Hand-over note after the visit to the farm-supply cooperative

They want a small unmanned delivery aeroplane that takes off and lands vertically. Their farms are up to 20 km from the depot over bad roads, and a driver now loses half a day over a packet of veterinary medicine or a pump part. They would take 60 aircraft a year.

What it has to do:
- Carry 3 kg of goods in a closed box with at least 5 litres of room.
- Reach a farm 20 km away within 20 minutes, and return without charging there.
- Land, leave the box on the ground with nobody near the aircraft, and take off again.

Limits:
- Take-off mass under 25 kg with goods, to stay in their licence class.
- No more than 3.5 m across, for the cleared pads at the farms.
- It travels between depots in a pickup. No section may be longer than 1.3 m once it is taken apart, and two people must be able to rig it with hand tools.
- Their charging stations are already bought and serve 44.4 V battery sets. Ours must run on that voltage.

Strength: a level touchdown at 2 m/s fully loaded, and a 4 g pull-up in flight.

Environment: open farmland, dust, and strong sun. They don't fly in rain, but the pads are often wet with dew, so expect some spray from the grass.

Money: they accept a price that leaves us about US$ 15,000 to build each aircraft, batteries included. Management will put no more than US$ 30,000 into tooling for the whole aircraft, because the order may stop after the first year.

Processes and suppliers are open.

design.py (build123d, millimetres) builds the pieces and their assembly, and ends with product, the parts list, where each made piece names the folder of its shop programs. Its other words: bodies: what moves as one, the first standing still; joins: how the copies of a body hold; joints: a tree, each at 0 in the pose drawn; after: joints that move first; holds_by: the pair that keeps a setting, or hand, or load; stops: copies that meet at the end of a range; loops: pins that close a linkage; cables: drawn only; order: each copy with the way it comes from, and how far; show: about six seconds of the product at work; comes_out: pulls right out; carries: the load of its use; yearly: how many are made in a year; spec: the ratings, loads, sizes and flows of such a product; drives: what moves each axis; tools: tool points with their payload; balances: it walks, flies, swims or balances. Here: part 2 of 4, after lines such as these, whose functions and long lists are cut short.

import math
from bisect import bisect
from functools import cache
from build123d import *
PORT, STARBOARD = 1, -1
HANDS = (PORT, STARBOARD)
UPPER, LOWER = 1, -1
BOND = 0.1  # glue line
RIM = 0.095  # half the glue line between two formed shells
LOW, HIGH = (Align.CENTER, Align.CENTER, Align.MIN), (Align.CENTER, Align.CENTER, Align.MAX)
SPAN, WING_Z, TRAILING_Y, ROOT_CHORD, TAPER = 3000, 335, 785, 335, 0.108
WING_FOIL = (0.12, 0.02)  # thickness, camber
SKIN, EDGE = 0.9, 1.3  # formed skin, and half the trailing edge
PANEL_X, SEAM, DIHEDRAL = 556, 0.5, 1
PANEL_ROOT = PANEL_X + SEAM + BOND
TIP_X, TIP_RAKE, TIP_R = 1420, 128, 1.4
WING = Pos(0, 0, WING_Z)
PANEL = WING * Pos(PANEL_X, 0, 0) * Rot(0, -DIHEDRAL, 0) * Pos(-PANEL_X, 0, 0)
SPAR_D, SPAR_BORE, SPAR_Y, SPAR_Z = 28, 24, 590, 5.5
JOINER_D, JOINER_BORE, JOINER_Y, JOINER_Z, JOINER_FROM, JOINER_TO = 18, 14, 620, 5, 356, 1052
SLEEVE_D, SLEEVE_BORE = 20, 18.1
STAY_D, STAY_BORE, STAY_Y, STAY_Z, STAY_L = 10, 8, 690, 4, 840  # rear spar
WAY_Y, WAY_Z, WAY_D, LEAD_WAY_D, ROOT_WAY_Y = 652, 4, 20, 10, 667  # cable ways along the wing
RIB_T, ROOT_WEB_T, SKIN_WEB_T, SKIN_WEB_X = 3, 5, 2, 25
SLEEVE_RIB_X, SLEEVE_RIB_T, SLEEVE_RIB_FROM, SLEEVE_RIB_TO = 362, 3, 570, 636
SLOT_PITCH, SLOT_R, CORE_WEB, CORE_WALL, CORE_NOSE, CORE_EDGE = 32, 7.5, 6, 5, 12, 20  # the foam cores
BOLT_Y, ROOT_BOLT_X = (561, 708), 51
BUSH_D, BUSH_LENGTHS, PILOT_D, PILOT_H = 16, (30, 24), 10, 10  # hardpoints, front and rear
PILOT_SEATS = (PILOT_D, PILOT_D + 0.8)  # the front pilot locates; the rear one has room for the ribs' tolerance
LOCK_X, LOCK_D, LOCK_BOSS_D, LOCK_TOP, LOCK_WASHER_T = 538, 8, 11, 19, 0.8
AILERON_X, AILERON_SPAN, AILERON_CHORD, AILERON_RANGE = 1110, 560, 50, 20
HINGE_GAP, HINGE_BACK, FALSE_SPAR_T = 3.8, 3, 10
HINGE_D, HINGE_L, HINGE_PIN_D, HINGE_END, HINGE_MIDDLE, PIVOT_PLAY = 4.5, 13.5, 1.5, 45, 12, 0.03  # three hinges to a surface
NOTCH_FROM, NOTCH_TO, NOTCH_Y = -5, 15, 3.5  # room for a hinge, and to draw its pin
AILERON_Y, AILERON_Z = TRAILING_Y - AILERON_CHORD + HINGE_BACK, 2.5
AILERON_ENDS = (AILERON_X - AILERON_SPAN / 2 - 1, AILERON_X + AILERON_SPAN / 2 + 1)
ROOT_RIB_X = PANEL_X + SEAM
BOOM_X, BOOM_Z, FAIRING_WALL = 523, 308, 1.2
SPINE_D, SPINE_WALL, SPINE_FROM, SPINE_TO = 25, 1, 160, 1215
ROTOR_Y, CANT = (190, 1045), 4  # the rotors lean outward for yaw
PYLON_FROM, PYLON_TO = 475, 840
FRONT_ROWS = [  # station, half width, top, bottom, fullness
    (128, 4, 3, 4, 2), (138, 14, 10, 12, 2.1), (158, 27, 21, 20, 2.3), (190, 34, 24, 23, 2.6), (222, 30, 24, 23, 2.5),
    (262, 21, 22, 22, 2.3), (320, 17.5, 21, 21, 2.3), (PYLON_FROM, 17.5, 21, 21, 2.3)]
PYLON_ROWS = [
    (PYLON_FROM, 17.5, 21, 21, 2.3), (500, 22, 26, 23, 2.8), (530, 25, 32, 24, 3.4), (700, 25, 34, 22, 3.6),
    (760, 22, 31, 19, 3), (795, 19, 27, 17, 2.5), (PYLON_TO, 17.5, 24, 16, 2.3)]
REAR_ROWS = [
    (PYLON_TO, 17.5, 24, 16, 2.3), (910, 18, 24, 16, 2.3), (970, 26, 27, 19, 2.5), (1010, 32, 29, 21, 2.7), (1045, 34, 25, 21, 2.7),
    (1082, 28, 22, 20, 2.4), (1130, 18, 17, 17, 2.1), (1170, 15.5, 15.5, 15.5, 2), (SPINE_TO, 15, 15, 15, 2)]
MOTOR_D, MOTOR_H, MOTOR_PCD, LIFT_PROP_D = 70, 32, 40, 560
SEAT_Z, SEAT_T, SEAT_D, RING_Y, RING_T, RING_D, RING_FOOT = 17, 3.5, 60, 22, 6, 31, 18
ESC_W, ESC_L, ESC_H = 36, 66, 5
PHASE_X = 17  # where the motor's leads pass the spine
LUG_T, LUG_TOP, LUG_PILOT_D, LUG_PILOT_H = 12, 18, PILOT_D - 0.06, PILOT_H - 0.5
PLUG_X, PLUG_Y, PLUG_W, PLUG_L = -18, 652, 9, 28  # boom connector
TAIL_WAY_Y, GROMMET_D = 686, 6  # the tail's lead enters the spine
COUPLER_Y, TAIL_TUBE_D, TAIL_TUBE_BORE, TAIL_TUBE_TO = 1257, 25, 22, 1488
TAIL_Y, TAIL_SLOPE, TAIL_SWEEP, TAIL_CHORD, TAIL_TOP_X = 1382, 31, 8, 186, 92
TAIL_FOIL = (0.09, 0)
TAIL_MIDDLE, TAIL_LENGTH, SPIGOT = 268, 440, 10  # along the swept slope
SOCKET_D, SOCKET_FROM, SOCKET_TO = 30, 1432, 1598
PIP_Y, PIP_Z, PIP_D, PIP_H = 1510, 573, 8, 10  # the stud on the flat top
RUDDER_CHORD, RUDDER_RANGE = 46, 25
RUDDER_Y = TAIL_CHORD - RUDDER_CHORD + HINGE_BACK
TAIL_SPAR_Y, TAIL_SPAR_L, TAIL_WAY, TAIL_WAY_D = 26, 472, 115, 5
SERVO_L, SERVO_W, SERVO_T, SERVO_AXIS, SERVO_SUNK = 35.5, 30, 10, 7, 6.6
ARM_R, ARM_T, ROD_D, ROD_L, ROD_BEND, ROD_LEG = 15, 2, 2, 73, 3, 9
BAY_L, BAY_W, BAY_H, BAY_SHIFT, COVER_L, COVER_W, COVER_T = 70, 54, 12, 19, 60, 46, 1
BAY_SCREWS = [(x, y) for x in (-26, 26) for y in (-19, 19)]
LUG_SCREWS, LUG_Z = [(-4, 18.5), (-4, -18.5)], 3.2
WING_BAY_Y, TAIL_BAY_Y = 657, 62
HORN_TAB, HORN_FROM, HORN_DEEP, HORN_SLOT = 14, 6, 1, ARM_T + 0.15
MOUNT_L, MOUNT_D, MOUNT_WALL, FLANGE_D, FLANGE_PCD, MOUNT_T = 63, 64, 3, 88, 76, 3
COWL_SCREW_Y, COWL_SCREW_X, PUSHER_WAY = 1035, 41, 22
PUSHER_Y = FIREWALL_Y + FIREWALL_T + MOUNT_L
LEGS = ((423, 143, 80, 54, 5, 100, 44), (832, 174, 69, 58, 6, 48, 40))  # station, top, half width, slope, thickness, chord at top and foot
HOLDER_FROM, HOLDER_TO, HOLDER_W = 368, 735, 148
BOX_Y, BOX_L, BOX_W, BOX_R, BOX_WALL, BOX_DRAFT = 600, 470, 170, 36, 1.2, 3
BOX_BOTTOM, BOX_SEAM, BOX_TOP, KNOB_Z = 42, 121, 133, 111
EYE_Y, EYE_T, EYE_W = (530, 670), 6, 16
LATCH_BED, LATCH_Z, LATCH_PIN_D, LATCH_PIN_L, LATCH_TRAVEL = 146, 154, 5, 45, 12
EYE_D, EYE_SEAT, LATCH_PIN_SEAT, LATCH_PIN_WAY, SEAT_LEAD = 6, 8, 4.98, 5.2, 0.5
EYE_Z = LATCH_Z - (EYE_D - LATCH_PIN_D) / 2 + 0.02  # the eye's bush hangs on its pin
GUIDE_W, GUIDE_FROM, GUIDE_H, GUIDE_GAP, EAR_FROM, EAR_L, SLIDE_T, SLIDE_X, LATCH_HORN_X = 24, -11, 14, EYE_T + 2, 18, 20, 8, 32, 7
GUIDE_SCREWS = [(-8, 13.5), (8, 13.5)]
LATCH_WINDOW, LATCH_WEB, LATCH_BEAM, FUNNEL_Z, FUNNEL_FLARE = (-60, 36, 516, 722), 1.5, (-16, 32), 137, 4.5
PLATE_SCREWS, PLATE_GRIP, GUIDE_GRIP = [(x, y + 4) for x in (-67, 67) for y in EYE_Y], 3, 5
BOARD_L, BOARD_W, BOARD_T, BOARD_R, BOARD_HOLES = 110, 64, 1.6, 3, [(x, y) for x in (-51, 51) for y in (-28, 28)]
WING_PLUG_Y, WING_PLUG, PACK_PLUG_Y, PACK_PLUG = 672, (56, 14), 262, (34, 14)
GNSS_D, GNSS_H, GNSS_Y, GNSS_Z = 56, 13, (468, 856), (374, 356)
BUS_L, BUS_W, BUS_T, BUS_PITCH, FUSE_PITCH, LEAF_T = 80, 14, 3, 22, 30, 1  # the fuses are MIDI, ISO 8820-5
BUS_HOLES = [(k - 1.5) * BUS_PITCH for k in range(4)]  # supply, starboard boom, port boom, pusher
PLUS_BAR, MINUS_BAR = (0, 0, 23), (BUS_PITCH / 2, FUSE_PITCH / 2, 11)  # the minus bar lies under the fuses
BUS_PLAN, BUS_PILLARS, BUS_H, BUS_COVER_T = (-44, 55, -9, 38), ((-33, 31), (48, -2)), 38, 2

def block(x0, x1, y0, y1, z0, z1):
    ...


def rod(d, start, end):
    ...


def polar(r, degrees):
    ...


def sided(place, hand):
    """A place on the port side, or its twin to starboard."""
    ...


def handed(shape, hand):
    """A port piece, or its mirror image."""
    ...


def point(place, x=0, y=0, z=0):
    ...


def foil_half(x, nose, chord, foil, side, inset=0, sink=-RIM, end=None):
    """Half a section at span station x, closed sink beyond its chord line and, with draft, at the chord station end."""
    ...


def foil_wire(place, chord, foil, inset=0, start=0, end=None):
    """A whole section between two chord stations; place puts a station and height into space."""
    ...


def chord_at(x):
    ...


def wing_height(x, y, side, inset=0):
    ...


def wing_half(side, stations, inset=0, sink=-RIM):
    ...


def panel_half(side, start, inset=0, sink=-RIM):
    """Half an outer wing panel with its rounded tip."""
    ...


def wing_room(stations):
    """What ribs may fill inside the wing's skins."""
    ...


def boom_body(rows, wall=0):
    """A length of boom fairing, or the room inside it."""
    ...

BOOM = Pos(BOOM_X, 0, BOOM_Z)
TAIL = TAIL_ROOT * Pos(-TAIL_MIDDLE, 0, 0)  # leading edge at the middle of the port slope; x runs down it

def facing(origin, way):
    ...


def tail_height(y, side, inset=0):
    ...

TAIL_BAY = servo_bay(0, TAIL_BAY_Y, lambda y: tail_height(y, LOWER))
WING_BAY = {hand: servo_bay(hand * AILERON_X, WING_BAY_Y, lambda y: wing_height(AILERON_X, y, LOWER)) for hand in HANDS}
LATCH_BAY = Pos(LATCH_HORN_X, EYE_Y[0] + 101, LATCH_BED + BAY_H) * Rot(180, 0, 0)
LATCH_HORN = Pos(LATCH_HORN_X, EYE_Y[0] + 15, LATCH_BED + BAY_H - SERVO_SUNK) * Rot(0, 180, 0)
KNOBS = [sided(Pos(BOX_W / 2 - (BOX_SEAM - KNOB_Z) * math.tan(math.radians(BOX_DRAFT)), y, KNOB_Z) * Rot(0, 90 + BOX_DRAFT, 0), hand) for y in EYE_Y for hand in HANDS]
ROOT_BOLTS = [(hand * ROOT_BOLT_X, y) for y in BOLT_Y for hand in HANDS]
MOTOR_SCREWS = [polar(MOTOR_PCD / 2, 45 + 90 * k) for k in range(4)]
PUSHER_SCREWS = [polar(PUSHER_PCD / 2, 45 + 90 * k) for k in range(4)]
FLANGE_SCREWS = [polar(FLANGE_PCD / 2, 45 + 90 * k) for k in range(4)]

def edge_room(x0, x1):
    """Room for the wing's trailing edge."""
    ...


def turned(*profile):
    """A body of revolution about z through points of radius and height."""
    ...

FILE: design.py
@cache
def make_cargo_hanger():
    roof, lean = BOX_TOP - BOX_WALL - BOND, math.tan(math.radians(BOX_DRAFT))
    wall = lambda z: (BOX_W / 2 - BOX_WALL - 1.5 * BOND - (BOX_SEAM - z) * lean, z)
    with BuildPart() as hanger:
        with BuildSketch():
            side = [(68, roof - 9), (72, roof - 14), (72, KNOB_Z - 6), wall(KNOB_Z - 6), wall(BOX_SEAM), (BOX_W / 2 - 11, roof), (EYE_W / 2, roof), (EYE_W / 2, LATCH_Z)]
            Polygon(*side, *[(-x, z) for x, z in side[::-1]], align=None)
            with Locations((0, LATCH_Z)):
                Circle(EYE_W / 2)
            with Locations((0, EYE_Z)):
                Circle(EYE_SEAT / 2, mode=Mode.SUBTRACT)
        extrude(amount=EYE_T / 2, both=True)
        chamfer(hanger.faces().sort_by(Axis.Z)[-1].inner_wires()[0].edges(), SEAT_LEAD)
        for knob in KNOBS[:2]:
            add(rod(3, *((p.X, p.Z, 0) for p in (point(knob, z=-16), point(knob)))), mode=Mode.SUBTRACT)
    return hanger.part


GUIDE_TO = EAR_FROM + EAR_L + LATCH_TRAVEL - 1
GUIDE_BED = LATCH_Z - SLIDE_T / 2 - LATCH_BED - 0.1


def make_latch_plate():
    """Closes the belly and carries the whole latch, which comes down with it. A funnel leads each hanger to its pin."""
    under, (first, last), stop = LEGS[0][1], LATCH_WINDOW[2:], EYE_Y[0] + EAR_FROM + EAR_L + LATCH_TRAVEL
    with BuildPart() as plate:
        with BuildSketch(Plane.XY.offset(under)), Locations((0, (first + last) / 2)):
            RectangleRounded(HOLDER_W, last - first + 12, 4)
        extrude(amount=-LATCH_WEB)
        for y in EYE_Y:
            for half, front, top in ((HOLDER_W / 2, LATCH_BEAM[0], under), (-LATCH_WINDOW[0], GUIDE_FROM, LATCH_BED)):
                add(block(-half, half, y + front, y + LATCH_BEAM[1], FUNNEL_Z, top))  # a beam from screw to screw
            add(block(-GUIDE_W / 2, GUIDE_W / 2, y, y + GUIDE_TO, under, LATCH_BED))
        with Locations((LATCH_HORN_X - BAY_SHIFT, LATCH_BAY.position.Y, under)):
            Box(BAY_L, COVER_W, LATCH_BED - under, align=LOW)  # the servo's bed
        add(block(-GUIDE_W / 2, GUIDE_W / 2, stop, stop + 3, under, LATCH_Z + SLIDE_T / 2))  # stops the open slide
        with Locations(*[(hand * (HOLDER_W / 2 - 4), y, under) for hand in HANDS for y in (first + 5, last - 12)]):
            Box(8, 14, under - BOX_TOP - 0.5, align=HIGH)  # pads that stop and steady the box
        for y in EYE_Y:
            for z, flare in ((FUNNEL_Z, FUNNEL_FLARE), (LATCH_BED, 0)):
                with BuildSketch(Plane.XY.offset(z)), Locations((0, y)):
                    Rectangle(EYE_W + 1 + 2 * flare, EYE_T + 1 + 2 * flare)
            loft(mode=Mode.SUBTRACT)
        for spots, d, seat in ((PLATE_SCREWS, 4.5, under - PLATE_GRIP), ([(x, y + v) for y in EYE_Y for x, v in GUIDE_SCREWS], 3.4, LATCH_BED - GUIDE_GRIP)):
            with Locations(*[(*spot, seat) for spot in spots]):
                Cylinder(d / 2, 10, align=LOW, mode=Mode.SUBTRACT)
                Cylinder(d, seat - FUNNEL_Z, align=HIGH, mode=Mode.SUBTRACT)
    return plate.part


def guide_window():
    with BuildSketch() as window:
        RectangleRounded(EYE_W + 2, GUIDE_GAP, 1.6)
    return window.sketch


@cache
def make_latch_guide():
    """Carries the pin on both sides of the eye. Unscrewed, it slips forward off the pin."""
    with BuildPart() as guide:
        add(block(-GUIDE_W / 2, GUIDE_W / 2, GUIDE_FROM, GUIDE_TO, 0, GUIDE_H))
        add(block(-20, 20, -GUIDE_GAP / 2, GUIDE_GAP / 2, GUIDE_BED, 20), mode=Mode.SUBTRACT)
        add(block(-20, 20, EAR_FROM, GUIDE_TO, GUIDE_BED, 20), mode=Mode.SUBTRACT)
        extrude(guide_window(), GUIDE_H, mode=Mode.SUBTRACT)
        add(rod(LATCH_PIN_WAY, (0, GUIDE_FROM, LATCH_Z - LATCH_BED), (0, EAR_FROM, LATCH_Z - LATCH_BED)), mode=Mode.SUBTRACT)
        with Locations(*GUIDE_SCREWS):
            Cylinder(1.5, GUIDE_H, align=LOW, mode=Mode.SUBTRACT)
    return guide.part


def horn_slot():
    with BuildSketch() as slot:
        with Locations((0, HORN_FROM + HORN_TAB / 2)):
            SlotCenterToCenter(HORN_TAB, HORN_SLOT, rotation=90)
    return slot.sketch


EARS, SLIDE_BACK = [y + EAR_FROM for y in EYE_Y], SLIDE_X - 7
PIN_ENTRIES = ((EARS[0], 1), (EARS[1] + EAR_L, -1))  # each pin is pressed in from its own end of the slide, until flush with its ear's back


def slide_plan():
    first, last = EARS
    with BuildSketch() as plan:
        Polygon((-GUIDE_W / 2, first), (SLIDE_X, first), (SLIDE_X, last + EAR_L), (-GUIDE_W / 2, last + EAR_L), (-GUIDE_W / 2, last), (SLIDE_BACK, last),
                (SLIDE_BACK, first + EAR_L), (-GUIDE_W / 2, first + EAR_L), align=None)
        fillet(plan.vertices().group_by(Axis.X)[1], 3.2)
    return plan.sketch


def make_latch_slide():
    with BuildPart() as slide:
        with BuildSketch():
            add(slide_plan())
            with Locations((LATCH_HORN_X, LATCH_HORN.position.Y)):
                add(horn_slot(), mode=Mode.SUBTRACT)
        extrude(amount=SLIDE_T / 2, both=True)
        with Locations(*[facing((0, y, 0), (0, -way, 0)) for y, way in PIN_ENTRIES]):
            CounterSinkHole(LATCH_PIN_SEAT / 2, LATCH_PIN_D / 2 + SEAT_LEAD, EAR_L, 90)
    return slide.part



CENTRE_END = PANEL_X - SEAM
CENTRE_FORM = (-PANEL_X - 8, 0, PANEL_X + 8)
BOLTS = ROOT_BOLTS + [(hand * BOOM_X, y) for y in BOLT_Y for hand in HANDS]
FALSE_SPAR_Y = AILERON_Y - HINGE_GAP - FALSE_SPAR_T


def centre_windows(side):
    with BuildSketch() as windows:
        with Locations(*BOLTS):
            Circle(BUSH_D / 2 + (0.2 if side == UPPER else 1))
        if side == UPPER:
            with Locations((0, GNSS_Y[0])):
                Circle(4)
            with Locations(*[(hand * LOCK_X, STAY_Y) for hand in HANDS]):
                Circle(LOCK_BOSS_D / 2 + 0.5)
        else:
            with Locations((0, WING_PLUG_Y)):
                RectangleRounded(WING_PLUG[0] + 3, WING_PLUG[1] + 3, 2)
            with Locations(*[(hand * (BOOM_X + PLUG_X), PLUG_Y) for hand in HANDS]):
                RectangleRounded(PLUG_W + 3, PLUG_L + 3, 2)
    return windows.sketch


def centre_skin(side):
    with BuildPart() as skin:
        add(wing_half(side, (-CENTRE_END, 0, CENTRE_END)))
        add(wing_half(side, CENTRE_FORM, SKIN, 4), mode=Mode.SUBTRACT)
        extrude(centre_windows(side), 40 * side, dir=(0, 0, 1), mode=Mode.SUBTRACT)
    return skin.part


def make_centre_upper_skin():
    return centre_skin(UPPER)


def make_centre_lower_skin():
    return centre_skin(LOWER)


def bay_window(bay):
    with BuildSketch() as window:
        with Locations((bay.position.X - BAY_SHIFT, bay.position.Y)):
            RectangleRounded(COVER_L + 1, COVER_W + 1, 4.5)
    return window.sketch


def panel_windows(side, hand):
    with BuildSketch() as windows:
        with Locations((hand * AILERON_X, AILERON_Y - HINGE_GAP)):
            RectangleRounded(AILERON_SPAN + 2, AILERON_CHORD + 8, 1.6, align=LOW[1:])
        if side == LOWER:
            add(bay_window(WING_BAY[hand]))
    return windows.sketch


@cache
def panel_shell(side):
    with BuildPart() as shell:
        add(panel_half(side, PANEL_ROOT))
        add(panel_half(side, PANEL_X - 8, SKIN, 4), mode=Mode.SUBTRACT)
    return shell.part


def panel_skin(side, hand):
    with BuildPart() as skin:
        add(handed(panel_shell(side), hand))
        extrude(panel_windows(side, hand), 40, both=True, mode=Mode.SUBTRACT)
    return skin.part


def make_port_upper_skin():
    return panel_skin(UPPER, PORT)


def make_port_lower_skin():
    return panel_skin(LOWER, PORT)


def make_starboard_upper_skin():
    return panel_skin(UPPER, STARBOARD)


def make_starboard_lower_skin():
    return panel_skin(LOWER, STARBOARD)


def joiner_height(x):
    """The height of the joiner's axis over the centre wing's chord plane."""
    return JOINER_Z - (PANEL_X - x) * math.tan(math.radians(DIHEDRAL))


def rib_outline(x, first=0, last=TRAILING_Y - 22):
    """The room inside the skins at span station x, between two stations of the chord."""
    nose = TRAILING_Y - chord_at(x)
    return Face(foil_wire(lambda y, z: Vector(nose + y, z), chord_at(x), WING_FOIL, SKIN + BOND, max(first - nose, 4), last - nose))


@cache
def make_sleeve_rib():
    """Hands the load at the joiner's inner end to the centre spar."""
    with BuildPart() as rib:
        with BuildSketch() as plan:
            add(rib_outline(SLEEVE_RIB_X + SLEEVE_RIB_T, SLEEVE_RIB_FROM, SLEEVE_RIB_TO))
            fillet(plan.vertices(), 4)
            with Locations((SPAR_Y, SPAR_Z)):
                Circle(SPAR_D / 2 + BOND, mode=Mode.SUBTRACT)
            with Locations((JOINER_Y, joiner_height(SLEEVE_RIB_X + SLEEVE_RIB_T / 2))):
                Circle(SLEEVE_D / 2 + 1.5 * BOND, mode=Mode.SUBTRACT)
        extrude(amount=SLEEVE_RIB_T)
    return rib.part


@cache
def make_root_rib():
    with BuildPart() as rib:
        with BuildSketch():
            add(rib_outline(ROOT_RIB_X + RIB_T))
            for y, z, d in ((JOINER_Y, JOINER_Z, JOINER_D), (STAY_Y, STAY_Z, STAY_D)):
                with Locations((y, z)):
                    Circle(d / 2 + BOND, mode=Mode.SUBTRACT)
            with Locations((WAY_Y, WAY_Z)):
                Rectangle(18.2, 8.2, mode=Mode.SUBTRACT)
        extrude(amount=RIB_T)
    return rib.part


# A core is glued to both skins and backs their seam at the nose. Its slots leave no more than 26 mm of skin free between two webs,
# and its channels are open below, so that it drops over spars and leads.

CENTRE_CORE = (ROOT_BOLT_X + BUSH_D / 2 + 3 + BOND, BOOM_X - BUSH_D / 2 - 4 - BOND)  # from boss to boss
PANEL_CORE = (ROOT_RIB_X + RIB_T + BOND, TIP_X)
CORE_BACK = TRAILING_Y - CORE_EDGE


def wing_section(x):
    return foil_wire(lambda y, z: Vector(x, TRAILING_Y - chord_at(x) + y, z), chord_at(x), WING_FOIL, SKIN + BOND, 0, chord_at(x) - CORE_EDGE + 2)


def slot_columns(first, last):
    count = round((last - first) / SLOT_PITCH)
    pitch = (last - first - CORE_WEB) / count
    return [(first + CORE_WEB + k * pitch, first + (k + 1) * pitch) for k in range(count)]


def slots(column, first, last, *tubes):
    """The slots of a column between two stations, with a wall left each side of the tubes, given by station and width."""
    edges = [first, *(y + end * (width / 2 + CORE_WALL) for y, width in tubes for end in (-1, 1)), last]
    return [(*column, y0, y1) for y0, y1 in zip(edges[::2], edges[1::2]) if y1 - y0 > 2 * SLOT_R]


def servo_room(x, y):
    """The window round a servo frame, longer where the lead leaves."""
    return x - BAY_SHIFT - BAY_L / 2 - 18, x - BAY_SHIFT + BAY_L / 2 + 4, y - BAY_W / 2 - 1.5, y + BAY_W / 2 + 1.5


def channel(d, span, y, z):
    return d, *((x, y, z) for x in span)


def centre_layout():
    """Sections, rear edge, windows and channels of the centre wing's port core."""
    rib_x, rib_y, rib_l = SLEEVE_RIB_X + SLEEVE_RIB_T / 2, (SLEEVE_RIB_FROM + SLEEVE_RIB_TO) / 2, SLEEVE_RIB_TO - SLEEVE_RIB_FROM + 2
    windows = [(rib_x - 9, rib_x + 9, rib_y - rib_l / 2, rib_y + rib_l / 2), (BOOM_X + PLUG_X - 18, BOOM_X, PLUG_Y - 19, PLUG_Y + 19)]
    for column in slot_columns(*CENTRE_CORE):
        windows += slots(column, TRAILING_Y - chord_at(column[1]) + CORE_NOSE, CORE_BACK - CORE_NOSE, (rib_y, rib_l) if column[1] > JOINER_FROM else (SPAR_Y, SPAR_D))
    channels = [channel(SPAR_D + 2 * BOND, CENTRE_CORE, SPAR_Y, SPAR_Z), (SLEEVE_D + 2 * BOND, *((x, JOINER_Y, joiner_height(x)) for x in (rib_x, CENTRE_CORE[1]))),
                (WAY_D, *((x, y, WAY_Z) for x, y in zip(CENTRE_CORE, (ROOT_WAY_Y, WAY_Y))))]
    return [wing_section(x) for x in CENTRE_CORE], CORE_BACK, windows, channels


def panel_layout(hand):
    """The same for a panel's core, drawn to port. Both servos face the same way, so their windows differ."""
    x0, x1, y0, y1 = servo_room(hand * AILERON_X, WING_BAY_Y)
    columns, root = slot_columns(*PANEL_CORE), PANEL_CORE[0]
    windows = [(*sorted((hand * x0, hand * x1)), y0, y1), (*AILERON_ENDS, FALSE_SPAR_Y - BOND, TRAILING_Y)]
    for column in columns:
        last = CORE_BACK - CORE_NOSE if column[1] < AILERON_ENDS[0] else FALSE_SPAR_Y - CORE_WALL
        windows += slots(column, TRAILING_Y - chord_at(column[1]) + CORE_NOSE, last, *[(JOINER_Y, JOINER_D)] * (column[1] < JOINER_TO), (STAY_Y, STAY_D))
    channels = [channel(JOINER_D + 2 * BOND, (root, JOINER_TO), JOINER_Y, JOINER_Z), channel(STAY_D + 2 * BOND, PANEL_CORE, STAY_Y, STAY_Z),
                channel(LEAD_WAY_D, (root, AILERON_X), WAY_Y, WAY_Z), channel(WAY_D + 2, (root, sum(columns[0]) / 2), WAY_Y, WAY_Z)]
    return [wing_section(x) for x in PANEL_CORE], CORE_BACK, windows, channels


def core_plan(sections, back, windows):
    noses = [(section.bounding_box().center().X, section.bounding_box().min.Y - 1) for section in sections]
    with BuildSketch() as plan:
        Polygon(*noses, *[(x, back) for x, _ in noses[::-1]], align=None)
        add([Pos((x0 + x1) / 2, (y0 + y1) / 2) * RectangleRounded(x1 - x0, y1 - y0, SLOT_R, mode=Mode.PRIVATE) for x0, x1, y0, y1 in windows], mode=Mode.SUBTRACT)
    return plan.sketch


def foam_core(sections, back, windows, channels):
    plan = core_plan(sections, back, windows)
    with BuildPart() as core:
        add(Solid.make_loft(sections, ruled=True))
        for d, start, end in channels:
            way = Vector(end) - Vector(start)
            with BuildSketch(Plane(start, Vector(0, 0, 1).cross(way), way).offset(-2)):
                Circle(d / 2)
                Rectangle(d, 30, align=HIGH[1:])
            extrude(amount=way.length + 4, mode=Mode.SUBTRACT)
        extrude(Plane.XY.offset(-30) * plan, 70, mode=Mode.INTERSECT)
    return core.part


@cache
def make_port_centre_core():
    return foam_core(*centre_layout())


def make_starboard_centre_core():
    return handed(make_port_centre_core(), STARBOARD)


def make_port_panel_core():
    return foam_core(*panel_layout(PORT))


def make_starboard_panel_core():
    return handed(foam_core(*panel_layout(STARBOARD)), STARBOARD)


def make_centre_block():
    """The two root ribs, with the hardpoints' bosses, the pocket of the wing's socket, and webs that carry the skins between them."""
    with BuildPart() as ribs:
        for hand in HANDS:
            add(block(hand * (ROOT_BOLT_X - ROOT_WEB_T / 2), hand * (ROOT_BOLT_X + ROOT_WEB_T / 2), 440, 790, -30, 40))
            add(block(hand * (ROOT_BOLT_X - 8), hand * (ROOT_BOLT_X + 8), WAY_Y - 2, BOLT_Y[1], -30, 40))  # makes up for the cables' hole
            add(rod(SPAR_D + 5, (hand * (ROOT_BOLT_X - 8), SPAR_Y, SPAR_Z), (hand * (ROOT_BOLT_X + 8), SPAR_Y, SPAR_Z)))
        with Locations(*ROOT_BOLTS):
            Cylinder(BUSH_D / 2 + 3, 80)
        add(block(-ROOT_BOLT_X, ROOT_BOLT_X, WING_PLUG_Y + WING_PLUG[1] / 2 + BOND, WING_PLUG_Y + WING_PLUG[1] / 2 + 3, -30, 40))
        nose_wall, socket_wall = 520, WAY_Y
        for y in (nose_wall, socket_wall):
            add(block(-ROOT_BOLT_X, ROOT_BOLT_X, y, y + SKIN_WEB_T, -30, 40))
        for x in (-SKIN_WEB_X, 0, SKIN_WEB_X):
            for y0, y1 in ((440 if x else nose_wall, socket_wall), (WING_PLUG_Y + WING_PLUG[1] / 2 + 1, 790)):
                add(block(x - SKIN_WEB_T / 2, x + SKIN_WEB_T / 2, y0, y1, -30, 40))
        add(wing_room((-70, 0, 70)), mode=Mode.INTERSECT)
        with Locations(*ROOT_BOLTS):
            Cylinder(BUSH_D / 2 + 0.05, 90, mode=Mode.SUBTRACT)
        for y, z, d in ((SPAR_Y, SPAR_Z, SPAR_D + 2 * BOND), (ROOT_WAY_Y, WAY_Z, WAY_D), (495, 4, 16)):
            add(rod(d, (-70, y, z), (70, y, z)), mode=Mode.SUBTRACT)
        add(rod(14, (SKIN_WEB_X / 2, nose_wall - 1, 9), (SKIN_WEB_X / 2, socket_wall + 3, 9)), mode=Mode.SUBTRACT)  # the receiver's lead
    return ribs.part


ON_PANEL = WING.inverse() * PANEL
BOOM_SOCKET_Z = BOOM_Z + 19 - WING_Z
LOCK_TIP, LOCK_L, LOCK_GLUED = LOCK_X - 9, 50, 22


@cache
def boom_rib():
    """The end of the centre wing: it takes the boom's hardpoints, the joiner's sleeve, the lock and both sockets."""
    on_panel = lambda d, y, z, x0, x1: ON_PANEL * rod(d, (x0, y, z), (x1, y, z))
    with BuildPart() as rib:
        add(block(BOOM_X - 1.5, BOOM_X + 1.5, 490, 790, -30, 40))
        add(block(PANEL_X - 4, PANEL_X + 2, 490, 790, -30, 40))
        add(block(BOOM_X, PANEL_X, SPAR_Y - 17, JOINER_Y + 13, -30, 40))
        add(block(BOOM_X, PANEL_X, STAY_Y - 8, STAY_Y + 8, -30, 40))
        add(block(BOOM_X + PLUG_X - 7.5, BOOM_X, PLUG_Y - 17, PLUG_Y + 17, -30, 40))
        with Locations(*[(BOOM_X, y) for y in BOLT_Y]):
            Cylinder(BUSH_D / 2 + 4, 80)
        add(wing_room((BOOM_X - 30, PANEL_X + 4)), mode=Mode.INTERSECT)
        add(ON_PANEL * rod(LOCK_BOSS_D, (LOCK_X, STAY_Y, STAY_Z), (LOCK_X, STAY_Y, LOCK_TOP)))
        add(ON_PANEL * block(PANEL_X + SEAM, PANEL_X + 9, 480, 800, -40, 40), mode=Mode.SUBTRACT)
        with Locations(*[(BOOM_X, y) for y in BOLT_Y]):
            Cylinder(BUSH_D / 2 + 0.05, 90, mode=Mode.SUBTRACT)
            with Locations((0, 0, BOOM_Z + LUG_TOP - WING_Z)):
                Cylinder(BUSH_D / 2 + 1, 20, align=HIGH, mode=Mode.SUBTRACT)
        add(rod(SPAR_D + 0.2, (480, SPAR_Y, SPAR_Z), (PANEL_X - 5, SPAR_Y, SPAR_Z)), mode=Mode.SUBTRACT)
        add(on_panel(SLEEVE_D + 0.2, JOINER_Y, JOINER_Z, 480, 570), mode=Mode.SUBTRACT)
        add(on_panel(LOCK_D + 0.3, STAY_Y, STAY_Z, LOCK_TIP - 2, 570), mode=Mode.SUBTRACT)
        add(rod(LEAD_WAY_D, (480, WAY_Y, WAY_Z), (BOOM_X + 5, WAY_Y, WAY_Z)), mode=Mode.SUBTRACT)
        add(block(480, BOOM_X + PLUG_X, WAY_Y - WAY_D / 2, WAY_Y + WAY_D / 2, -30, 10), mode=Mode.SUBTRACT)  # the socket goes in with its leads on
        with Locations((BOOM_X + PLUG_X, PLUG_Y, 10)):
            Box(PLUG_W + 0.4, PLUG_L + 0.4, 40, align=HIGH, mode=Mode.SUBTRACT)
        add(ON_PANEL * block(PANEL_X - 12, PANEL_X + 9, WAY_Y - 9.1, WAY_Y + 9.1, WAY_Z - 4.1, WAY_Z + 4.1), mode=Mode.SUBTRACT)
        add(ON_PANEL * rod(4.3, (LOCK_X, STAY_Y, -20), (LOCK_X, STAY_Y, LOCK_TOP)), mode=Mode.SUBTRACT)
    return rib.part


def make_port_boom_rib():
    return handed(boom_rib(), PORT)


def make_starboard_boom_rib():
    return handed(boom_rib(), STARBOARD)


def hardpoint(k):
    r, pilot, length = BUSH_D / 2, PILOT_SEATS[k] / 2, BUSH_LENGTHS[k]
    return [(pilot + 0.5, 0), (r - 0.5, 0), (r, 0.5), (r, length - 0.5), (r - 0.5, length), (2.75, length), (2.75, PILOT_H), (pilot, PILOT_H), (pilot, 0.5)]


@cache
def make_front_hardpoint():
    return turned(*hardpoint(0))


@cache
def make_rear_hardpoint():
    return turned(*hardpoint(1))


LOCK_PIN = [(0, 0), (2.5, 0), (LOCK_D / 2, 2.5), (LOCK_D / 2, LOCK_L - LOCK_GLUED),
            (LOCK_D / 2 - BOND, LOCK_L - LOCK_GLUED), (LOCK_D / 2 - BOND, LOCK_L - 0.5), (LOCK_D / 2 - 0.6, LOCK_L), (0, LOCK_L)]


@cache
def make_lock_pin():
    """The lock screw passes right through it, and finds its thread only when the panel is home."""
    with BuildPart() as pin:
        add(turned(*LOCK_PIN))
        add(rod(4, (-LOCK_D, 0, LOCK_X - LOCK_TIP), (LOCK_D, 0, LOCK_X - LOCK_TIP)), mode=Mode.SUBTRACT)
    return pin.part


def strip(section, length):
    """A bevelled strip along x."""
    with BuildPart() as piece:
        with BuildSketch(Plane.YZ):
            Polygon(*section, align=None)
        extrude(amount=length / 2, both=True)
    return piece.part


def surface_section(chord, half, droop):
    return [(-HINGE_BACK, -2), (0, -half), (chord - HINGE_BACK, -EDGE - droop), (chord - HINGE_BACK, EDGE - droop), (0, half), (-HINGE_BACK, 2)]


AILERON_SECTION, RUDDER_SECTION = surface_section(AILERON_CHORD, 7, AILERON_Z), surface_section(RUDDER_CHORD, 5.4, 0)
RUDDER_SPAN, WING_FALSE_L, TAIL_FALSE_L = TAIL_LENGTH - 2, AILERON_SPAN + 2 - 2 * SLOT_R, TAIL_LENGTH - 2 * SPIGOT
WING_FALSE_SPAR = [(FALSE_SPAR_Y + y, side * min(side * wing_height(x, FALSE_SPAR_Y + y, side, SKIN + 1.5 * BOND) for x in AILERON_ENDS))
                   for y, side in ((0, LOWER), (FALSE_SPAR_T, LOWER), (FALSE_SPAR_T, UPPER), (0, UPPER))]
TAIL_BACK = RUDDER_Y - HINGE_GAP
TAIL_FALSE_SPAR = [(TAIL_BACK - y, tail_height(TAIL_BACK - y, side, SKIN + BOND)) for y, side in ((FALSE_SPAR_T, LOWER), (0, LOWER), (0, UPPER), (FALSE_SPAR_T, UPPER))]
HINGE_SEAT = HINGE_D + BOND


def hinge_stations(span):
    return HINGE_END - span / 2, HINGE_MIDDLE, span / 2 - HINGE_END


def control_surface(section, span):
    with BuildPart() as surface:
        add(strip(section, span))
        for x in hinge_stations(span):
            add(block(x + NOTCH_FROM, x + NOTCH_TO, -HINGE_GAP, NOTCH_Y, -10, 10), mode=Mode.SUBTRACT)
            add(rod(HINGE_SEAT, (x, 0, 0), (x, HINGE_L + 0.5, 0)), mode=Mode.SUBTRACT)
        extrude(Plane.XY.offset(HORN_DEEP) * horn_slot(), -10, mode=Mode.SUBTRACT)
    return surface.part


@cache
def make_aileron():
    return control_surface(AILERON_SECTION, AILERON_SPAN)


@cache
def make_ruddervator():
    return control_surface(RUDDER_SECTION, RUDDER_SPAN)


def false_spar(section, length, span, z):
    with BuildPart() as spar:
        add(strip(section, length))
        for x in hinge_stations(span):
            add(rod(HINGE_SEAT, (x, section[0][0], z), (x, section[1][0], z)), mode=Mode.SUBTRACT)
    return spar.part


@cache
def make_wing_false_spar():
    return false_spar(WING_FALSE_SPAR, WING_FALSE_L, AILERON_SPAN, AILERON_Z)


@cache
def make_tail_false_spar():
    return false_spar(TAIL_FALSE_SPAR, TAIL_FALSE_L, RUDDER_SPAN, 0)


# Servo bays and linkages


@cache
def make_servo_frame():
    with BuildPart() as frame:
        with BuildSketch(Plane.YZ):
            with BuildLine():
                ThreePointArc((-BAY_W / 2, 1.8), (0, 0.85), (BAY_W / 2, 1.8))
                Polyline((BAY_W / 2, 1.8), (BAY_W / 2, 3.6), (COVER_W / 2, 3.6), (COVER_W / 2, BAY_H), (-COVER_W / 2, BAY_H), (-COVER_W / 2, 3.6), (-BAY_W / 2, 3.6), (-BAY_W / 2, 1.8))
            make_face()
        extrude(amount=BAY_L / 2, both=True)
        with BuildSketch() as seat:
            RectangleRounded(COVER_L, COVER_W, 4)
        extrude(amount=COVER_T, mode=Mode.SUBTRACT)
        extrude(Plane.XY.offset(COVER_T) * seat.sketch, 2)
        add(block(-22.3, BAY_SHIFT + 3, -SERVO_W / 2 - 0.2, SERVO_W / 2 + 0.2, 0, BAY_H), mode=Mode.SUBTRACT)
        add(block(-BAY_L, 0, -3, 3, SERVO_SUNK - 3, BAY_H), mode=Mode.SUBTRACT)  # the lead's way
        add(block(-8, 0, -22, 22, 0, LUG_Z + 2), mode=Mode.SUBTRACT)
        with Locations(*BAY_SCREWS, *LUG_SCREWS):
            Cylinder(0.85, 3 * BAY_H, mode=Mode.SUBTRACT)
    return frame.part


@cache
def make_servo_cover():
    with BuildPart() as cover:
        with BuildSketch():
            RectangleRounded(COVER_L, COVER_W, 4)
            with Locations(*BAY_SCREWS):
                Circle(1.2, mode=Mode.SUBTRACT)
            with Locations((BAY_SHIFT, SERVO_AXIS - 1)):
                RectangleRounded(7, 22, 2, mode=Mode.SUBTRACT)
        extrude(amount=COVER_T)
    return cover.part


@cache
def make_horn():
    with BuildPart() as horn:
        with BuildSketch():
            Polygon((HORN_FROM, HORN_DEEP - BOND), (HORN_FROM, -7.3), (-2, -12.2), (1.8, -18), (HORN_FROM + HORN_TAB, -7.3), (HORN_FROM + HORN_TAB, HORN_DEEP - BOND), align=None)
            with Locations((0, -ARM_R)):
                Circle(3.6)
                Circle((ROD_D + PIVOT_PLAY) / 2, mode=Mode.SUBTRACT)
        extrude(amount=ARM_T / 2, both=True)
    return horn.part


@cache
def make_pushrod():
    with BuildPart() as pushrod:
        with BuildLine() as path:
            FilletPolyline((-ROD_LEG, 0), (0, 0), (0, ROD_L), (-ROD_LEG, ROD_L), radius=ROD_BEND)
        with BuildSketch(Plane.YZ.offset(-ROD_LEG)):
            Circle(ROD_D / 2)
        sweep(path=path.line)
    return pushrod.part



SEAT_UNDER = SEAT_Z - SEAT_T
RING_BORE, BULKHEAD_BORE, RING_LEAD, SPINE_LEAD = SPINE_D + 0.3, SPINE_D + 0.4, 0.7, 0.5  # glue gaps and lead-ins
SEAT_HOLES = {4.5: MOTOR_SCREWS, 7: [(PHASE_X, 0), (-PHASE_X, 0)], 16: [(0, 0)]}  # screws, leads, shaft
BOOM_WAYS = ((0, -16.4), (0, 16.4))  # the front and the rear cable, under and over the spine


def spine_way(*bulkheads):
    """The spine's bore through a fairing, with a lead-in at each bulkhead's outer face."""
    r = BULKHEAD_BORE / 2
    mouths = [p for y in bulkheads for p in ((r, y - RING_LEAD), (r + RING_LEAD, y), (r, y + RING_LEAD))]
    return Rot(-90, 0, 0) * turned((0, SPINE_FROM - 1), (r, SPINE_FROM - 1), *mouths, (r, SPINE_TO + 2), (0, SPINE_TO + 2))


def nacelle(rows, rotor_y, ends, way):
    with BuildPart() as room:
        add(boom_body(rows, FAIRING_WALL))
        add(block(-50, 50, rotor_y - 39, rotor_y + 39, SEAT_UNDER - 1.6, 50), mode=Mode.SUBTRACT)
        for y in ends:
            add(block(-50, 50, y - 3, y + 3, -50, 50), mode=Mode.SUBTRACT)
    with BuildPart() as fairing:
        add(boom_body(rows))
        add(room.part, mode=Mode.SUBTRACT)
        with Locations((0, rotor_y, SEAT_UNDER - BOND)):
            Cylinder(MOTOR_D / 2 + 1.5, 30, align=LOW, mode=Mode.SUBTRACT)
            Box(42, 2 * RING_Y + RING_T + 0.6, 8, mode=Mode.SUBTRACT)
        with Locations((0, rotor_y, -10)):
            Box(ESC_W + 1, ESC_L + 1, 30, align=HIGH, mode=Mode.SUBTRACT)
        add(spine_way(ends[0]), mode=Mode.SUBTRACT)
        add(rod(7.6, (way[0], ends[0] - 4, way[1] * 0.96), (way[0], ends[0] + 4, way[1] * 0.96)), mode=Mode.SUBTRACT)
    return fairing.part


@cache
def make_front_nacelle():
    return nacelle(FRONT_ROWS, ROTOR_Y[0], (PYLON_FROM,), BOOM_WAYS[0])


@cache
def make_rear_nacelle():
    return nacelle(REAR_ROWS, ROTOR_Y[1], (PYLON_TO, SPINE_TO), BOOM_WAYS[1])


@cache
def pylon():
    with BuildPart() as room:
        add(boom_body(PYLON_ROWS, FAIRING_WALL))
        for y in (PYLON_FROM, PYLON_TO):
            add(block(-50, 50, y - 3, y + 3, -50, 50), mode=Mode.SUBTRACT)
        for y in BOLT_Y:
            add(block(-7, 7, y - 9, y + 9, -50, -RING_FOOT - BOND), mode=Mode.SUBTRACT)  # beds of the lugs
        add(block(-50, PLUG_X + 4, PLUG_Y - 12, PLUG_Y + 12, 0, 3 - BOND), mode=Mode.SUBTRACT)  # shelf of the plug
    with BuildPart() as fairing:
        add(boom_body(PYLON_ROWS))
        add(room.part, mode=Mode.SUBTRACT)
        add(Pos(-BOOM_X, 0, WING_Z - BOOM_Z) * wing_half(LOWER, (BOOM_X - 40, BOOM_X + 40), -0.3, 30), mode=Mode.SUBTRACT)
        add(Pos(0, 0, WING_Z - BOOM_Z) * edge_room(-40, 40), mode=Mode.SUBTRACT)
        add(spine_way(PYLON_TO), mode=Mode.SUBTRACT)
        for (x, z), y in zip(BOOM_WAYS, (PYLON_FROM, PYLON_TO)):
            add(rod(7.6, (x, y - 4, z * 0.96), (x, y + 4, z * 0.96)), mode=Mode.SUBTRACT)
        for y in BOLT_Y:
            add(rod(6.4, (0, y, -40), (0, y, -15)), mode=Mode.SUBTRACT)
    return fairing.part


def make_port_pylon():
    return handed(pylon(), PORT)


def make_starboard_pylon():
    return handed(pylon(), STARBOARD)


def spine_holes(hand):
    """Station, way outward and diameter: holes that clock the lugs and motor seats, and the tail lead's way in."""
    across, down = polar(1, CANT)[::-1]
    return ([(y, (0, 0, -1), 3.1) for y in BOLT_Y] + [(y + end * RING_Y, (-hand * across, 0, -down), 3.1) for y in ROTOR_Y for end in HANDS]
            + [(TAIL_WAY_Y, (-hand, 0, 0), GROMMET_D)])

def spine(hand):
    with BuildPart() as tube:
        with BuildSketch(Plane.XZ.offset(-SPINE_TO)):
            Circle(SPINE_D / 2)
            Circle(SPINE_D / 2 - SPINE_WALL, mode=Mode.SUBTRACT)
        extrude(amount=SPINE_TO - SPINE_FROM)
        chamfer(tube.edges().filter_by(GeomType.CIRCLE).group_by(SortBy.RADIUS)[-1], SPINE_LEAD)
        for y, way, d in spine_holes(hand):
            add(rod(d, (0, y, 0), Vector(0, y, 0) + Vector(way) * SPINE_D), mode=Mode.SUBTRACT)
    return tube.part


def make_port_spine():
    return spine(PORT)


def make_starboard_spine():
    return spine(STARBOARD)


def ring_bore(face):
    """The spine's bore in a metal ring, with a lead-in in the face at that station."""
    r = RING_BORE / 2
    return Rot(-90, 0, 0) * turned((0, -face), (r, -face), (r, face - RING_LEAD), (r + RING_LEAD, face), (0, face))


def seat_plan():
    with BuildSketch() as plan:
        Circle(SEAT_D / 2)
        Rectangle(SEAT_D + 2, 2 * RING_Y + RING_T, mode=Mode.INTERSECT)
    return plan.sketch


@cache
def make_motor_seat():
    with BuildPart() as seat:
        extrude(Plane.XY.offset(SEAT_UNDER) * seat_plan(), SEAT_T)
        with Locations(*[(0, end * RING_Y, -RING_FOOT) for end in HANDS]):
            Box(RING_D, RING_T, RING_FOOT + SEAT_UNDER, align=LOW)
            Cylinder(1.5, 8, align=LOW, mode=Mode.SUBTRACT)
        add(ring_bore(RING_Y + RING_T / 2), mode=Mode.SUBTRACT)
        for d, spots in SEAT_HOLES.items():
            with Locations(*[(x, y, SEAT_UNDER) for x, y in spots]):
                Cylinder(d / 2, SEAT_T, align=LOW, mode=Mode.SUBTRACT)
    return seat.part


def lug_profile(top):
    with BuildSketch() as profile:
        Circle(RING_D / 2)
        with Locations((0, -RING_FOOT)):
            Rectangle(LUG_T, RING_FOOT + top, align=LOW[1:])
        fillet([v for v in profile.vertices() if abs(math.hypot(v.X, v.Y) - RING_D / 2) < 0.01 and abs(v.X) < LUG_T], 3.2)
    return profile.sketch


@cache
def make_boom_lug():
    with BuildPart() as lug:
        extrude(Plane.XZ * lug_profile(LUG_TOP), LUG_T / 2, both=True)
        with Locations((0, 0, LUG_TOP)):
            Cylinder(LUG_PILOT_D / 2, LUG_PILOT_H, align=LOW)
        chamfer(lug.edges().sort_by(Axis.Z)[-1], 0.4)
        add(ring_bore(LUG_T / 2), mode=Mode.SUBTRACT)
        add(rod(5, (0, 0, 0), (0, 0, 40)), mode=Mode.SUBTRACT)
        add(rod(3, (0, 0, 0), (0, 0, -40)), mode=Mode.SUBTRACT)
    return lug.part


# The tail coupler, along z from its joint face; thread M30 x 1.5
SOCKET_L, COUPLER_PITCH, RELIEF_R = COUPLER_Y - SPINE_TO, 1.5, 13.8
COUPLER_SOCKET = [(8, -SOCKET_L - 25), (10.35, -SOCKET_L - 25), (11.35, -SOCKET_L - 24), (11.35, -SOCKET_L), (15, -SOCKET_L),
                  *[(r, z + dz) for z in (-37, -31, -25) for r, dz in ((15, 0), (14, 0), (14, 2), (15, 2))],
                  (15, -21.5), (RELIEF_R, -21.5), (RELIEF_R, -15), (15, -15), (15, -1), (14, 0), (11.5, 0), (11, -0.5), (11, -22.5), (8, -22.5)]
COUPLER_PLUG = [(8, -22), (10.47, -22), (10.97, -21.5), (10.97, 0), (14, 0), (14, 4), (10.95, 4), (10.95, 39.5), (10.45, 40), (8, 40)]
COLLAR_SCREW_Z = -17  # a set screw in the nut enters the groove behind the thread
COUPLER_NUT = [(15, -21), (17, -21), (18, -20), (18, 12), (14.5, 30), (12.7, 30), (12.7, 4), (15.3, 4), (15.3, 0), (15, 0)]


@cache
def make_coupler_socket():
    return turned(*COUPLER_SOCKET)


@cache
def make_coupler_plug():
    return turned(*COUPLER_PLUG)


@cache
def make_coupler_nut():
    with BuildPart() as nut:
        add(turned(*COUPLER_NUT))
        add(rod(3, (0, 0, COLLAR_SCREW_Z), (0, 20, COLLAR_SCREW_Z)), mode=Mode.SUBTRACT)
    return nut.part


# Tail

TAIL_END = TAIL_LENGTH / 2 + 0.2
TAIL_CAVITY = (SKIN + BOND + 1.2, 9, TAIL_BACK - 4)


@cache
def tail_half(side, reach, inset=0, sink=-RIM):
    return Solid.make_loft([foil_half(x, 0, TAIL_CHORD, TAIL_FOIL, side, inset, sink, TAIL_BACK + 8) for x in (-reach, reach)], ruled=True)


def tail_skin(side):
    with BuildPart() as skin:
        add(tail_half(side, TAIL_LENGTH / 2))
        add(tail_half(side, TAIL_LENGTH / 2 + 8, SKIN, 4), mode=Mode.SUBTRACT)
        add(block(-TAIL_LENGTH, TAIL_LENGTH, TAIL_BACK, TAIL_CHORD, -20, 20), mode=Mode.SUBTRACT)
        if side == LOWER:
            extrude(bay_window(TAIL_BAY), 20, both=True, mode=Mode.SUBTRACT)
    return skin.part


@cache
def make_tail_outer_skin():
    return tail_skin(UPPER)


@cache
def make_tail_inner_skin():
    return tail_skin(LOWER)


def tail_layout():
    span, back = (-TAIL_FALSE_L / 2, TAIL_FALSE_L / 2), TAIL_BACK - FALSE_SPAR_T - BOND
    sections = [foil_wire(lambda y, z: Vector(x, y, z), TAIL_CHORD, TAIL_FOIL, SKIN + BOND, 0, back + 2) for x in span]
    windows = [servo_room(0, TAIL_BAY_Y), *(slot for column in slot_columns(*span) for slot in slots(column, CORE_NOSE, back - CORE_WALL, (TAIL_SPAR_Y, STAY_D)))]
    return sections, back, windows, [channel(STAY_D + 2 * BOND, span, TAIL_SPAR_Y, 0), channel(TAIL_WAY_D, span, TAIL_WAY, 0)]


@cache
def make_tail_core():
    return foam_core(*tail_layout())


def tail_bar(x0, x1, *section):
    return Solid.make_loft([foil_wire(lambda y, z: Vector(x, y, z), TAIL_CHORD, TAIL_FOIL, *section) for x in (x0, x1)], ruled=True)


def tail_top_body(reach, *section):
    """From a little way down one slope, over the flat, to the other."""
    run, kink = Plane(TAIL).x_dir, Vector(TAIL_TOP_X, 0, BOOM_Z + (BOOM_X - TAIL_TOP_X) * math.tan(math.radians(TAIL_SLOPE)))
    across, down = polar(1, TAIL_SLOPE / 2)
    mitre = Vector(across, 0, -down)

    def place(hand, at_kink):
        def put(y, z):
            p = point(TAIL, reach - TAIL_END, y, z)
            p += run * ((kink - p).dot(mitre) / run.dot(mitre) * at_kink)
            return Vector(hand * p.X, p.Y, p.Z)
        return put

    return Solid.make_loft([foil_wire(place(*at), TAIL_CHORD, TAIL_FOIL, *section) for at in ((PORT, 0), (PORT, 1), (STARBOARD, 1), (STARBOARD, 0))], ruled=True)


def make_tail_top():
    with BuildPart() as room:
        add(tail_top_body(SPIGOT + 2, *TAIL_CAVITY))
        add(tail_top_body(-8, FAIRING_WALL, 5, TAIL_CHORD - 18))
        for hand in HANDS:
            add(sided(TAIL, hand) * block(hand * (-TAIL_END - 17), hand * (SPIGOT + 5 - TAIL_END), TAIL_SPAR_Y - 7, TAIL_SPAR_Y + 7, -20, 20), mode=Mode.SUBTRACT)
    with BuildPart() as top:
        with Locations((0, PIP_Y, PIP_Z)):
            Cone(PIP_D / 2, PIP_D / 2 - 1, PIP_H, align=LOW)
        fillet(top.edges().sort_by(Axis.Z)[-1], 2)
        add(tail_top_body(0))
        for hand in HANDS:
            add(sided(TAIL, hand) * tail_bar(hand * (-TAIL_END - 2), hand * (SPIGOT - TAIL_END), SKIN + BOND, 5, TAIL_BACK))
        add(room.part, mode=Mode.SUBTRACT)
        for hand in HANDS:
            add(sided(TAIL, hand) * rod(STAY_D + 0.2, (-hand * (TAIL_SPAR_L / 2 + 0.3), TAIL_SPAR_Y, 0), (0, TAIL_SPAR_Y, 0)), mode=Mode.SUBTRACT)
    return top.part


@cache
def tail_socket():
    """The foot of a tail slope, in the axes of its boom."""
    slope, r = BOOM.inverse() * TAIL, SOCKET_D / 2
    foot = Pos(0, TAIL_Y, 0) * Rot(0, TAIL_SLOPE, 0)
    with BuildPart() as room:
        add(slope * tail_bar(TAIL_END - SPIGOT - 2, TAIL_MIDDLE - 34, *TAIL_CAVITY))
        add(slope * block(0, TAIL_MIDDLE, TAIL_SPAR_Y - 7, TAIL_SPAR_Y + 7, -20, 20), mode=Mode.SUBTRACT)
    with BuildPart() as socket:
        add(slope * tail_bar(TAIL_END, TAIL_MIDDLE))
        add(foot * block(-6, 40, -20, 250, -30, 30), mode=Mode.SUBTRACT)
        with BuildSketch(Plane.XY):
            with BuildLine():
                Polyline((0, SOCKET_TO), (0, SOCKET_FROM), (r - 1, SOCKET_FROM), (r, SOCKET_FROM + 3), (r, SOCKET_TO - 50))
                ThreePointArc((r, SOCKET_TO - 50), (r - 1, SOCKET_TO - 27), (r - 4, SOCKET_TO - 6))
                ThreePointArc((r - 4, SOCKET_TO - 6), (r - 8, SOCKET_TO - 1.6), (0, SOCKET_TO))
            make_face()
        revolve(axis=Axis.Y)
        add(slope * tail_bar(TAIL_END - SPIGOT, TAIL_END + 2, SKIN + BOND, 5, TAIL_BACK))
        add(room.part, mode=Mode.SUBTRACT)
        add(rod(TAIL_TUBE_D + 2 * BOND, (0, TAIL_Y - 20, 0), (0, TAIL_TUBE_TO + BOND, 0)), mode=Mode.SUBTRACT)
        add(rod(TAIL_TUBE_BORE, (0, TAIL_TUBE_TO, 0), (0, SOCKET_TO - 18, 0)), mode=Mode.SUBTRACT)
        for y, d, end in ((TAIL_SPAR_Y, STAY_D + 0.2, TAIL_SPAR_L / 2 + 0.3), (TAIL_WAY, 7, TAIL_MIDDLE - 20)):
            add(slope * rod(d, (0, y, 0), (end, y, 0)), mode=Mode.SUBTRACT)
    return socket.part


def make_port_tail_socket():
    return handed(tail_socket(), PORT)


def make_starboard_tail_socket():
    return handed(tail_socket(), STARBOARD)


# Pusher mount and electrics

MOUNT = [(6, 0), (MOUNT_D / 2 - 0.5, 0), (MOUNT_D / 2, -0.5), (MOUNT_D / 2, MOUNT_T - MOUNT_L), (FLANGE_D / 2, MOUNT_T - MOUNT_L), (FLANGE_D / 2, -MOUNT_L),
         (MOUNT_D / 2 - MOUNT_WALL, -MOUNT_L), (MOUNT_D / 2 - MOUNT_WALL, -MOUNT_T), (6, -MOUNT_T)]
MOUNT_HOLES = ([((x, y, 0), (0, 0, -1), 4.5) for x, y in PUSHER_SCREWS] + [((x, y, MOUNT_T - MOUNT_L), (0, 0, -1), 4.5) for x, y in FLANGE_SCREWS]
               + [((*polar(PUSHER_WAY, 90 * k), 0), (0, 0, -1), 10) for k in range(4)]
               + [((*polar(MOUNT_D / 2, 60 * k + 30), -40), (*polar(-1, 60 * k + 30), 0), 20) for k in range(6)]
               + [((hand * MOUNT_D / 2, 0, COWL_SCREW_Y - PUSHER_Y), (-hand, 0, 0), 3) for hand in HANDS])


def make_pusher_mount():
    with BuildPart() as mount:
        add(turned(*MOUNT))
        for at, way, d in MOUNT_HOLES:
            add(rod(d, Vector(at) - Vector(way), Vector(at) + Vector(way) * 6), mode=Mode.SUBTRACT)
    return mount.part


@cache
def make_bus_bar():
    with BuildPart() as bar:
        with BuildSketch():
            RectangleRounded(BUS_L, BUS_W, 3)
            with Locations(*[(x, 0) for x in BUS_HOLES]):
                Circle(2.75, mode=Mode.SUBTRACT)
        extrude(amount=BUS_T)
    return bar.part


PLUS_POSTS, MINUS_POSTS = ([(x + u, y, z) for u in BUS_HOLES] for x, y, z in (PLUS_BAR, MINUS_BAR))
FUSE_POSTS = [(x, y + FUSE_PITCH, z + BUS_T) for x, y, z in PLUS_POSTS[1:]]


def bus_plan():
    x0, x1, y0, y1 = BUS_PLAN
    with BuildSketch() as plan, Locations(((x0 + x1) / 2, (y0 + y1) / 2)):
        RectangleRounded(x1 - x0, y1 - y0, 3)
    return plan.sketch


def make_bus_base():
    """Bars and fuses lie on the flanges of its brass inserts, so that no nylon is in a terminal's clamp."""
    with BuildPart() as base:
        extrude(bus_plan(), 2.5)
        add(block(BUS_HOLES[0], BUS_PILLARS[1][0], -1, 1, 0, PLUS_BAR[2] - LEAF_T))
        add(block(BUS_PLAN[0] + 3, BUS_PLAN[1] - 3, BUS_PLAN[2], BUS_PLAN[2] + 1.5, 0, BUS_H))  # keeps spray from the nose off the bars
        for x, y, z in PLUS_POSTS + MINUS_POSTS + FUSE_POSTS:
            with Locations((x, y, z - LEAF_T)):
                Cylinder(5.5, z - LEAF_T, align=HIGH)
                Cylinder(3, 8.5, align=HIGH, mode=Mode.SUBTRACT)
        with Locations(*BUS_PILLARS):
            Cylinder(4.5, BUS_H, align=LOW)
            with Locations((0, 0, 0), (0, 0, BUS_H)):
                Cylinder(2, 14, mode=Mode.SUBTRACT)
    return base.part


def make_bus_cover():
    with BuildPart() as cover:
        with BuildSketch():
            add(bus_plan())
            with Locations(*BUS_PILLARS):
                Circle(1.7, mode=Mode.SUBTRACT)
        extrude(amount=BUS_COVER_T)
    return cover.part


def make_power_board():
    with BuildPart() as board:
        with BuildSketch():
            RectangleRounded(BOARD_L, BOARD_W, BOARD_R)
            with Locations(*BOARD_HOLES):
                Circle(1.6, mode=Mode.SUBTRACT)
        extrude(amount=BOARD_T)
    return board.part


@cache
def make_autopilot_pad():
    with BuildPart() as pad:
        with BuildSketch():
            RectangleRounded(80, 40, 4)
            RectangleRounded(44, 14, 4, mode=Mode.SUBTRACT)
        extrude(amount=5)
    return pad.part


# Bought parts


def keyed(shape, flats, top, depth):
    with BuildPart() as screw:
        add(shape)
        with BuildSketch(Plane.XY.offset(top)):
            RegularPolygon(flats / 2, 6, major_radius=False)
        extrude(amount=-depth, mode=Mode.SUBTRACT)
    return screw.part


@cache
def button_screw(d, length):  # ISO 7380
    head, high, flats = 1.9 * d, 0.55 * d, {3: 2, 4: 2.5, 5: 3}[d]
    return keyed(turned((0, -length), (0.39 * d, -length), (d / 2, 0.12 * d - length), (d / 2, 0), (head / 2, 0), (head / 2, 0.15 * high), (0.45 * head, 0.4 * high), (0.22 * head, high), (0, high)), flats, high, 0.6 * high)


@cache
def cap_screw(d, length):  # ISO 4762
    head = 1.5 * d + 1
    return keyed(turned((0, -length), (0.39 * d, -length), (d / 2, 0.12 * d - length), (d / 2, 0), (head / 2, 0), (head / 2, 0.9 * d), (0.45 * head, d), (0, d)), {3: 2.5, 4: 3, 5: 4}[d], d, 0.55 * d)


@cache
def make_leg_screw():  # ISO 10642 M4 x 14
    return keyed(turned((0, -14), (1.6, -14), (2, -13.6), (2, -2.5), (4.5, 0), (0, 0)), 2.5, 0, 1.5)


@cache
def make_tapping_screw():
    with BuildPart() as screw:
        add(turned((0, -6.5), (0.2, -6.5), (1.1, -4.7), (1.1, 0), (2.1, 0), (2.1, 1), (1.4, 1.8), (0, 1.8)))
        with PolarLocations(0, 2, angular_range=180), Locations((0, 0, 1.8)):
            Box(2, 0.5, 1, align=HIGH, mode=Mode.SUBTRACT)
    return screw.part


@cache
def set_screw(d, length):  # ISO 4026
    return keyed(turned((0, -length), (0.39 * d, -length), (d / 2, 0.12 * d - length), (d / 2, 0), (0, 0)), d / 2, 0, length / 2)


@cache
def make_grommet():
    with BuildPart() as grommet:
        with Locations((0, 0, 0.75), (0, 0, -2.25)):
            Cylinder(4.5, 1.5)
        fillet(grommet.edges(), 0.6)
        Cylinder(GROMMET_D / 2, 1.5, align=HIGH)
        Cylinder(2, 10, mode=Mode.SUBTRACT)
    return grommet.part


@cache
def make_knob():
    return turned((0, -10), (1.2, -10), (1.5, -9.7), (1.5, 0), (5.7, 0), (6, 0.3), (6, 2.2), (5.7, 2.5), (0, 2.5))


@cache
def ring(d, bore, length):
    """A washer, insert, bearing or tube on z = 0."""
    return turned((bore / 2, 0), (d / 2, 0), (d / 2, length), (bore / 2, length))


@cache
def insert(d, length):
    return turned((d / 2, 0), (d / 2, -length), (d / 2 + 0.5, -length), (d / 2 + 0.5, 0))


@cache
def dowel(d, length):  # ISO 2338
    return turned((0, 0), (0.4 * d, 0), (d / 2, 0.1 * d), (d / 2, length - 0.1 * d), (0.4 * d, length), (0, length))


@cache
def hexagon(flats, d, length):
    with BuildPart() as nut:
        with BuildSketch():
            RegularPolygon(flats / 2, 6, major_radius=False)
            Circle(d / 2, mode=Mode.SUBTRACT)
        extrude(amount=length)
    return nut.part


@cache
def standoff(length, depth):  # M3, 5.5 across flats
    with BuildPart() as post:
        Cylinder(0.59 * 5.5, length, align=LOW)
        chamfer(post.edges().filter_by(GeomType.CIRCLE), 0.08 * 5.5)
        with BuildSketch():
            RegularPolygon(5.5 / 2, 6, major_radius=False, rotation=30)
        extrude(amount=length, mode=Mode.INTERSECT)
        with Locations((0, 0, 0), (0, 0, length - depth)):
            Cylinder(1.5, depth, align=LOW, mode=Mode.SUBTRACT)
    return post.part


@cache
def make_lock_nut():  # ISO 7040 M8
    with BuildPart() as nut:
        add(hexagon(13, 8, 6.8))
        add(turned((4, 6.8), (6.1, 6.8), (5.2, 9.2), (4, 9.2)))
    return nut.part


@cache
def make_leg_nut():  # ISO 10511 M4
    with BuildPart() as nut:
        add(hexagon(7, 4, 3.2))
        add(turned((2, 3.2), (3.3, 3.2), (2.8, 5), (2, 5)))
    return nut.part


@cache
def make_terminal_insert():
    return turned((2.5, 0), (2.5, -8), (3, -8), (3, -LEAF_T), (5, -LEAF_T), (5, 0))


@cache
def make_eye_bush():
    with BuildPart() as bush:
        add(ring(EYE_SEAT, EYE_D, EYE_T))
        chamfer(bush.edges().filter_by(GeomType.CIRCLE), 0.2)
        add(block(-0.08, 0.08, -EYE_SEAT, 0, 0, EYE_T), mode=Mode.SUBTRACT)  # its joint, away from the load
    return bush.part


def hinge_half(way, width):
    """A knuckle on the x axis, and its shank along y."""
    with BuildPart() as half:
        with BuildSketch(Plane.YZ):
            Circle(HINGE_D / 2)
            with Locations((way * 1.7, 0)):
                Rectangle(3.4, HINGE_D)
        extrude(amount=width / 2, both=True)
        add(rod(HINGE_D, (0, way * 3.4, 0), (0, way * HINGE_L, 0)))
        chamfer(half.faces().sort_by(Axis.Y)[-(way > 0)].edges(), 0.5)
    return half.part


@cache
def make_hinge_fork():
    with BuildPart() as fork:
        add(hinge_half(-1, 7))
        Box(3.3, HINGE_D + 0.4, 10, mode=Mode.SUBTRACT)
        add([rod(HINGE_PIN_D, (-4.5, 0, 0), (4, 0, 0)), rod(2 * HINGE_PIN_D, (4, 0, 0), (5, 0, 0))])  # the split pin
    return fork.part


@cache
def make_hinge_tongue():
    with BuildPart() as tongue:
        add(hinge_half(1, 3))
        add(rod(HINGE_PIN_D + PIVOT_PLAY, (-2, 0, 0), (2, 0, 0)), mode=Mode.SUBTRACT)
    return tongue.part


@cache
def make_tee_nut():
    return turned((2, 0), (2, -5.5), (2.75, -5.5), (2.75, 0), (7.5, 0), (7.5, 1), (2, 1))
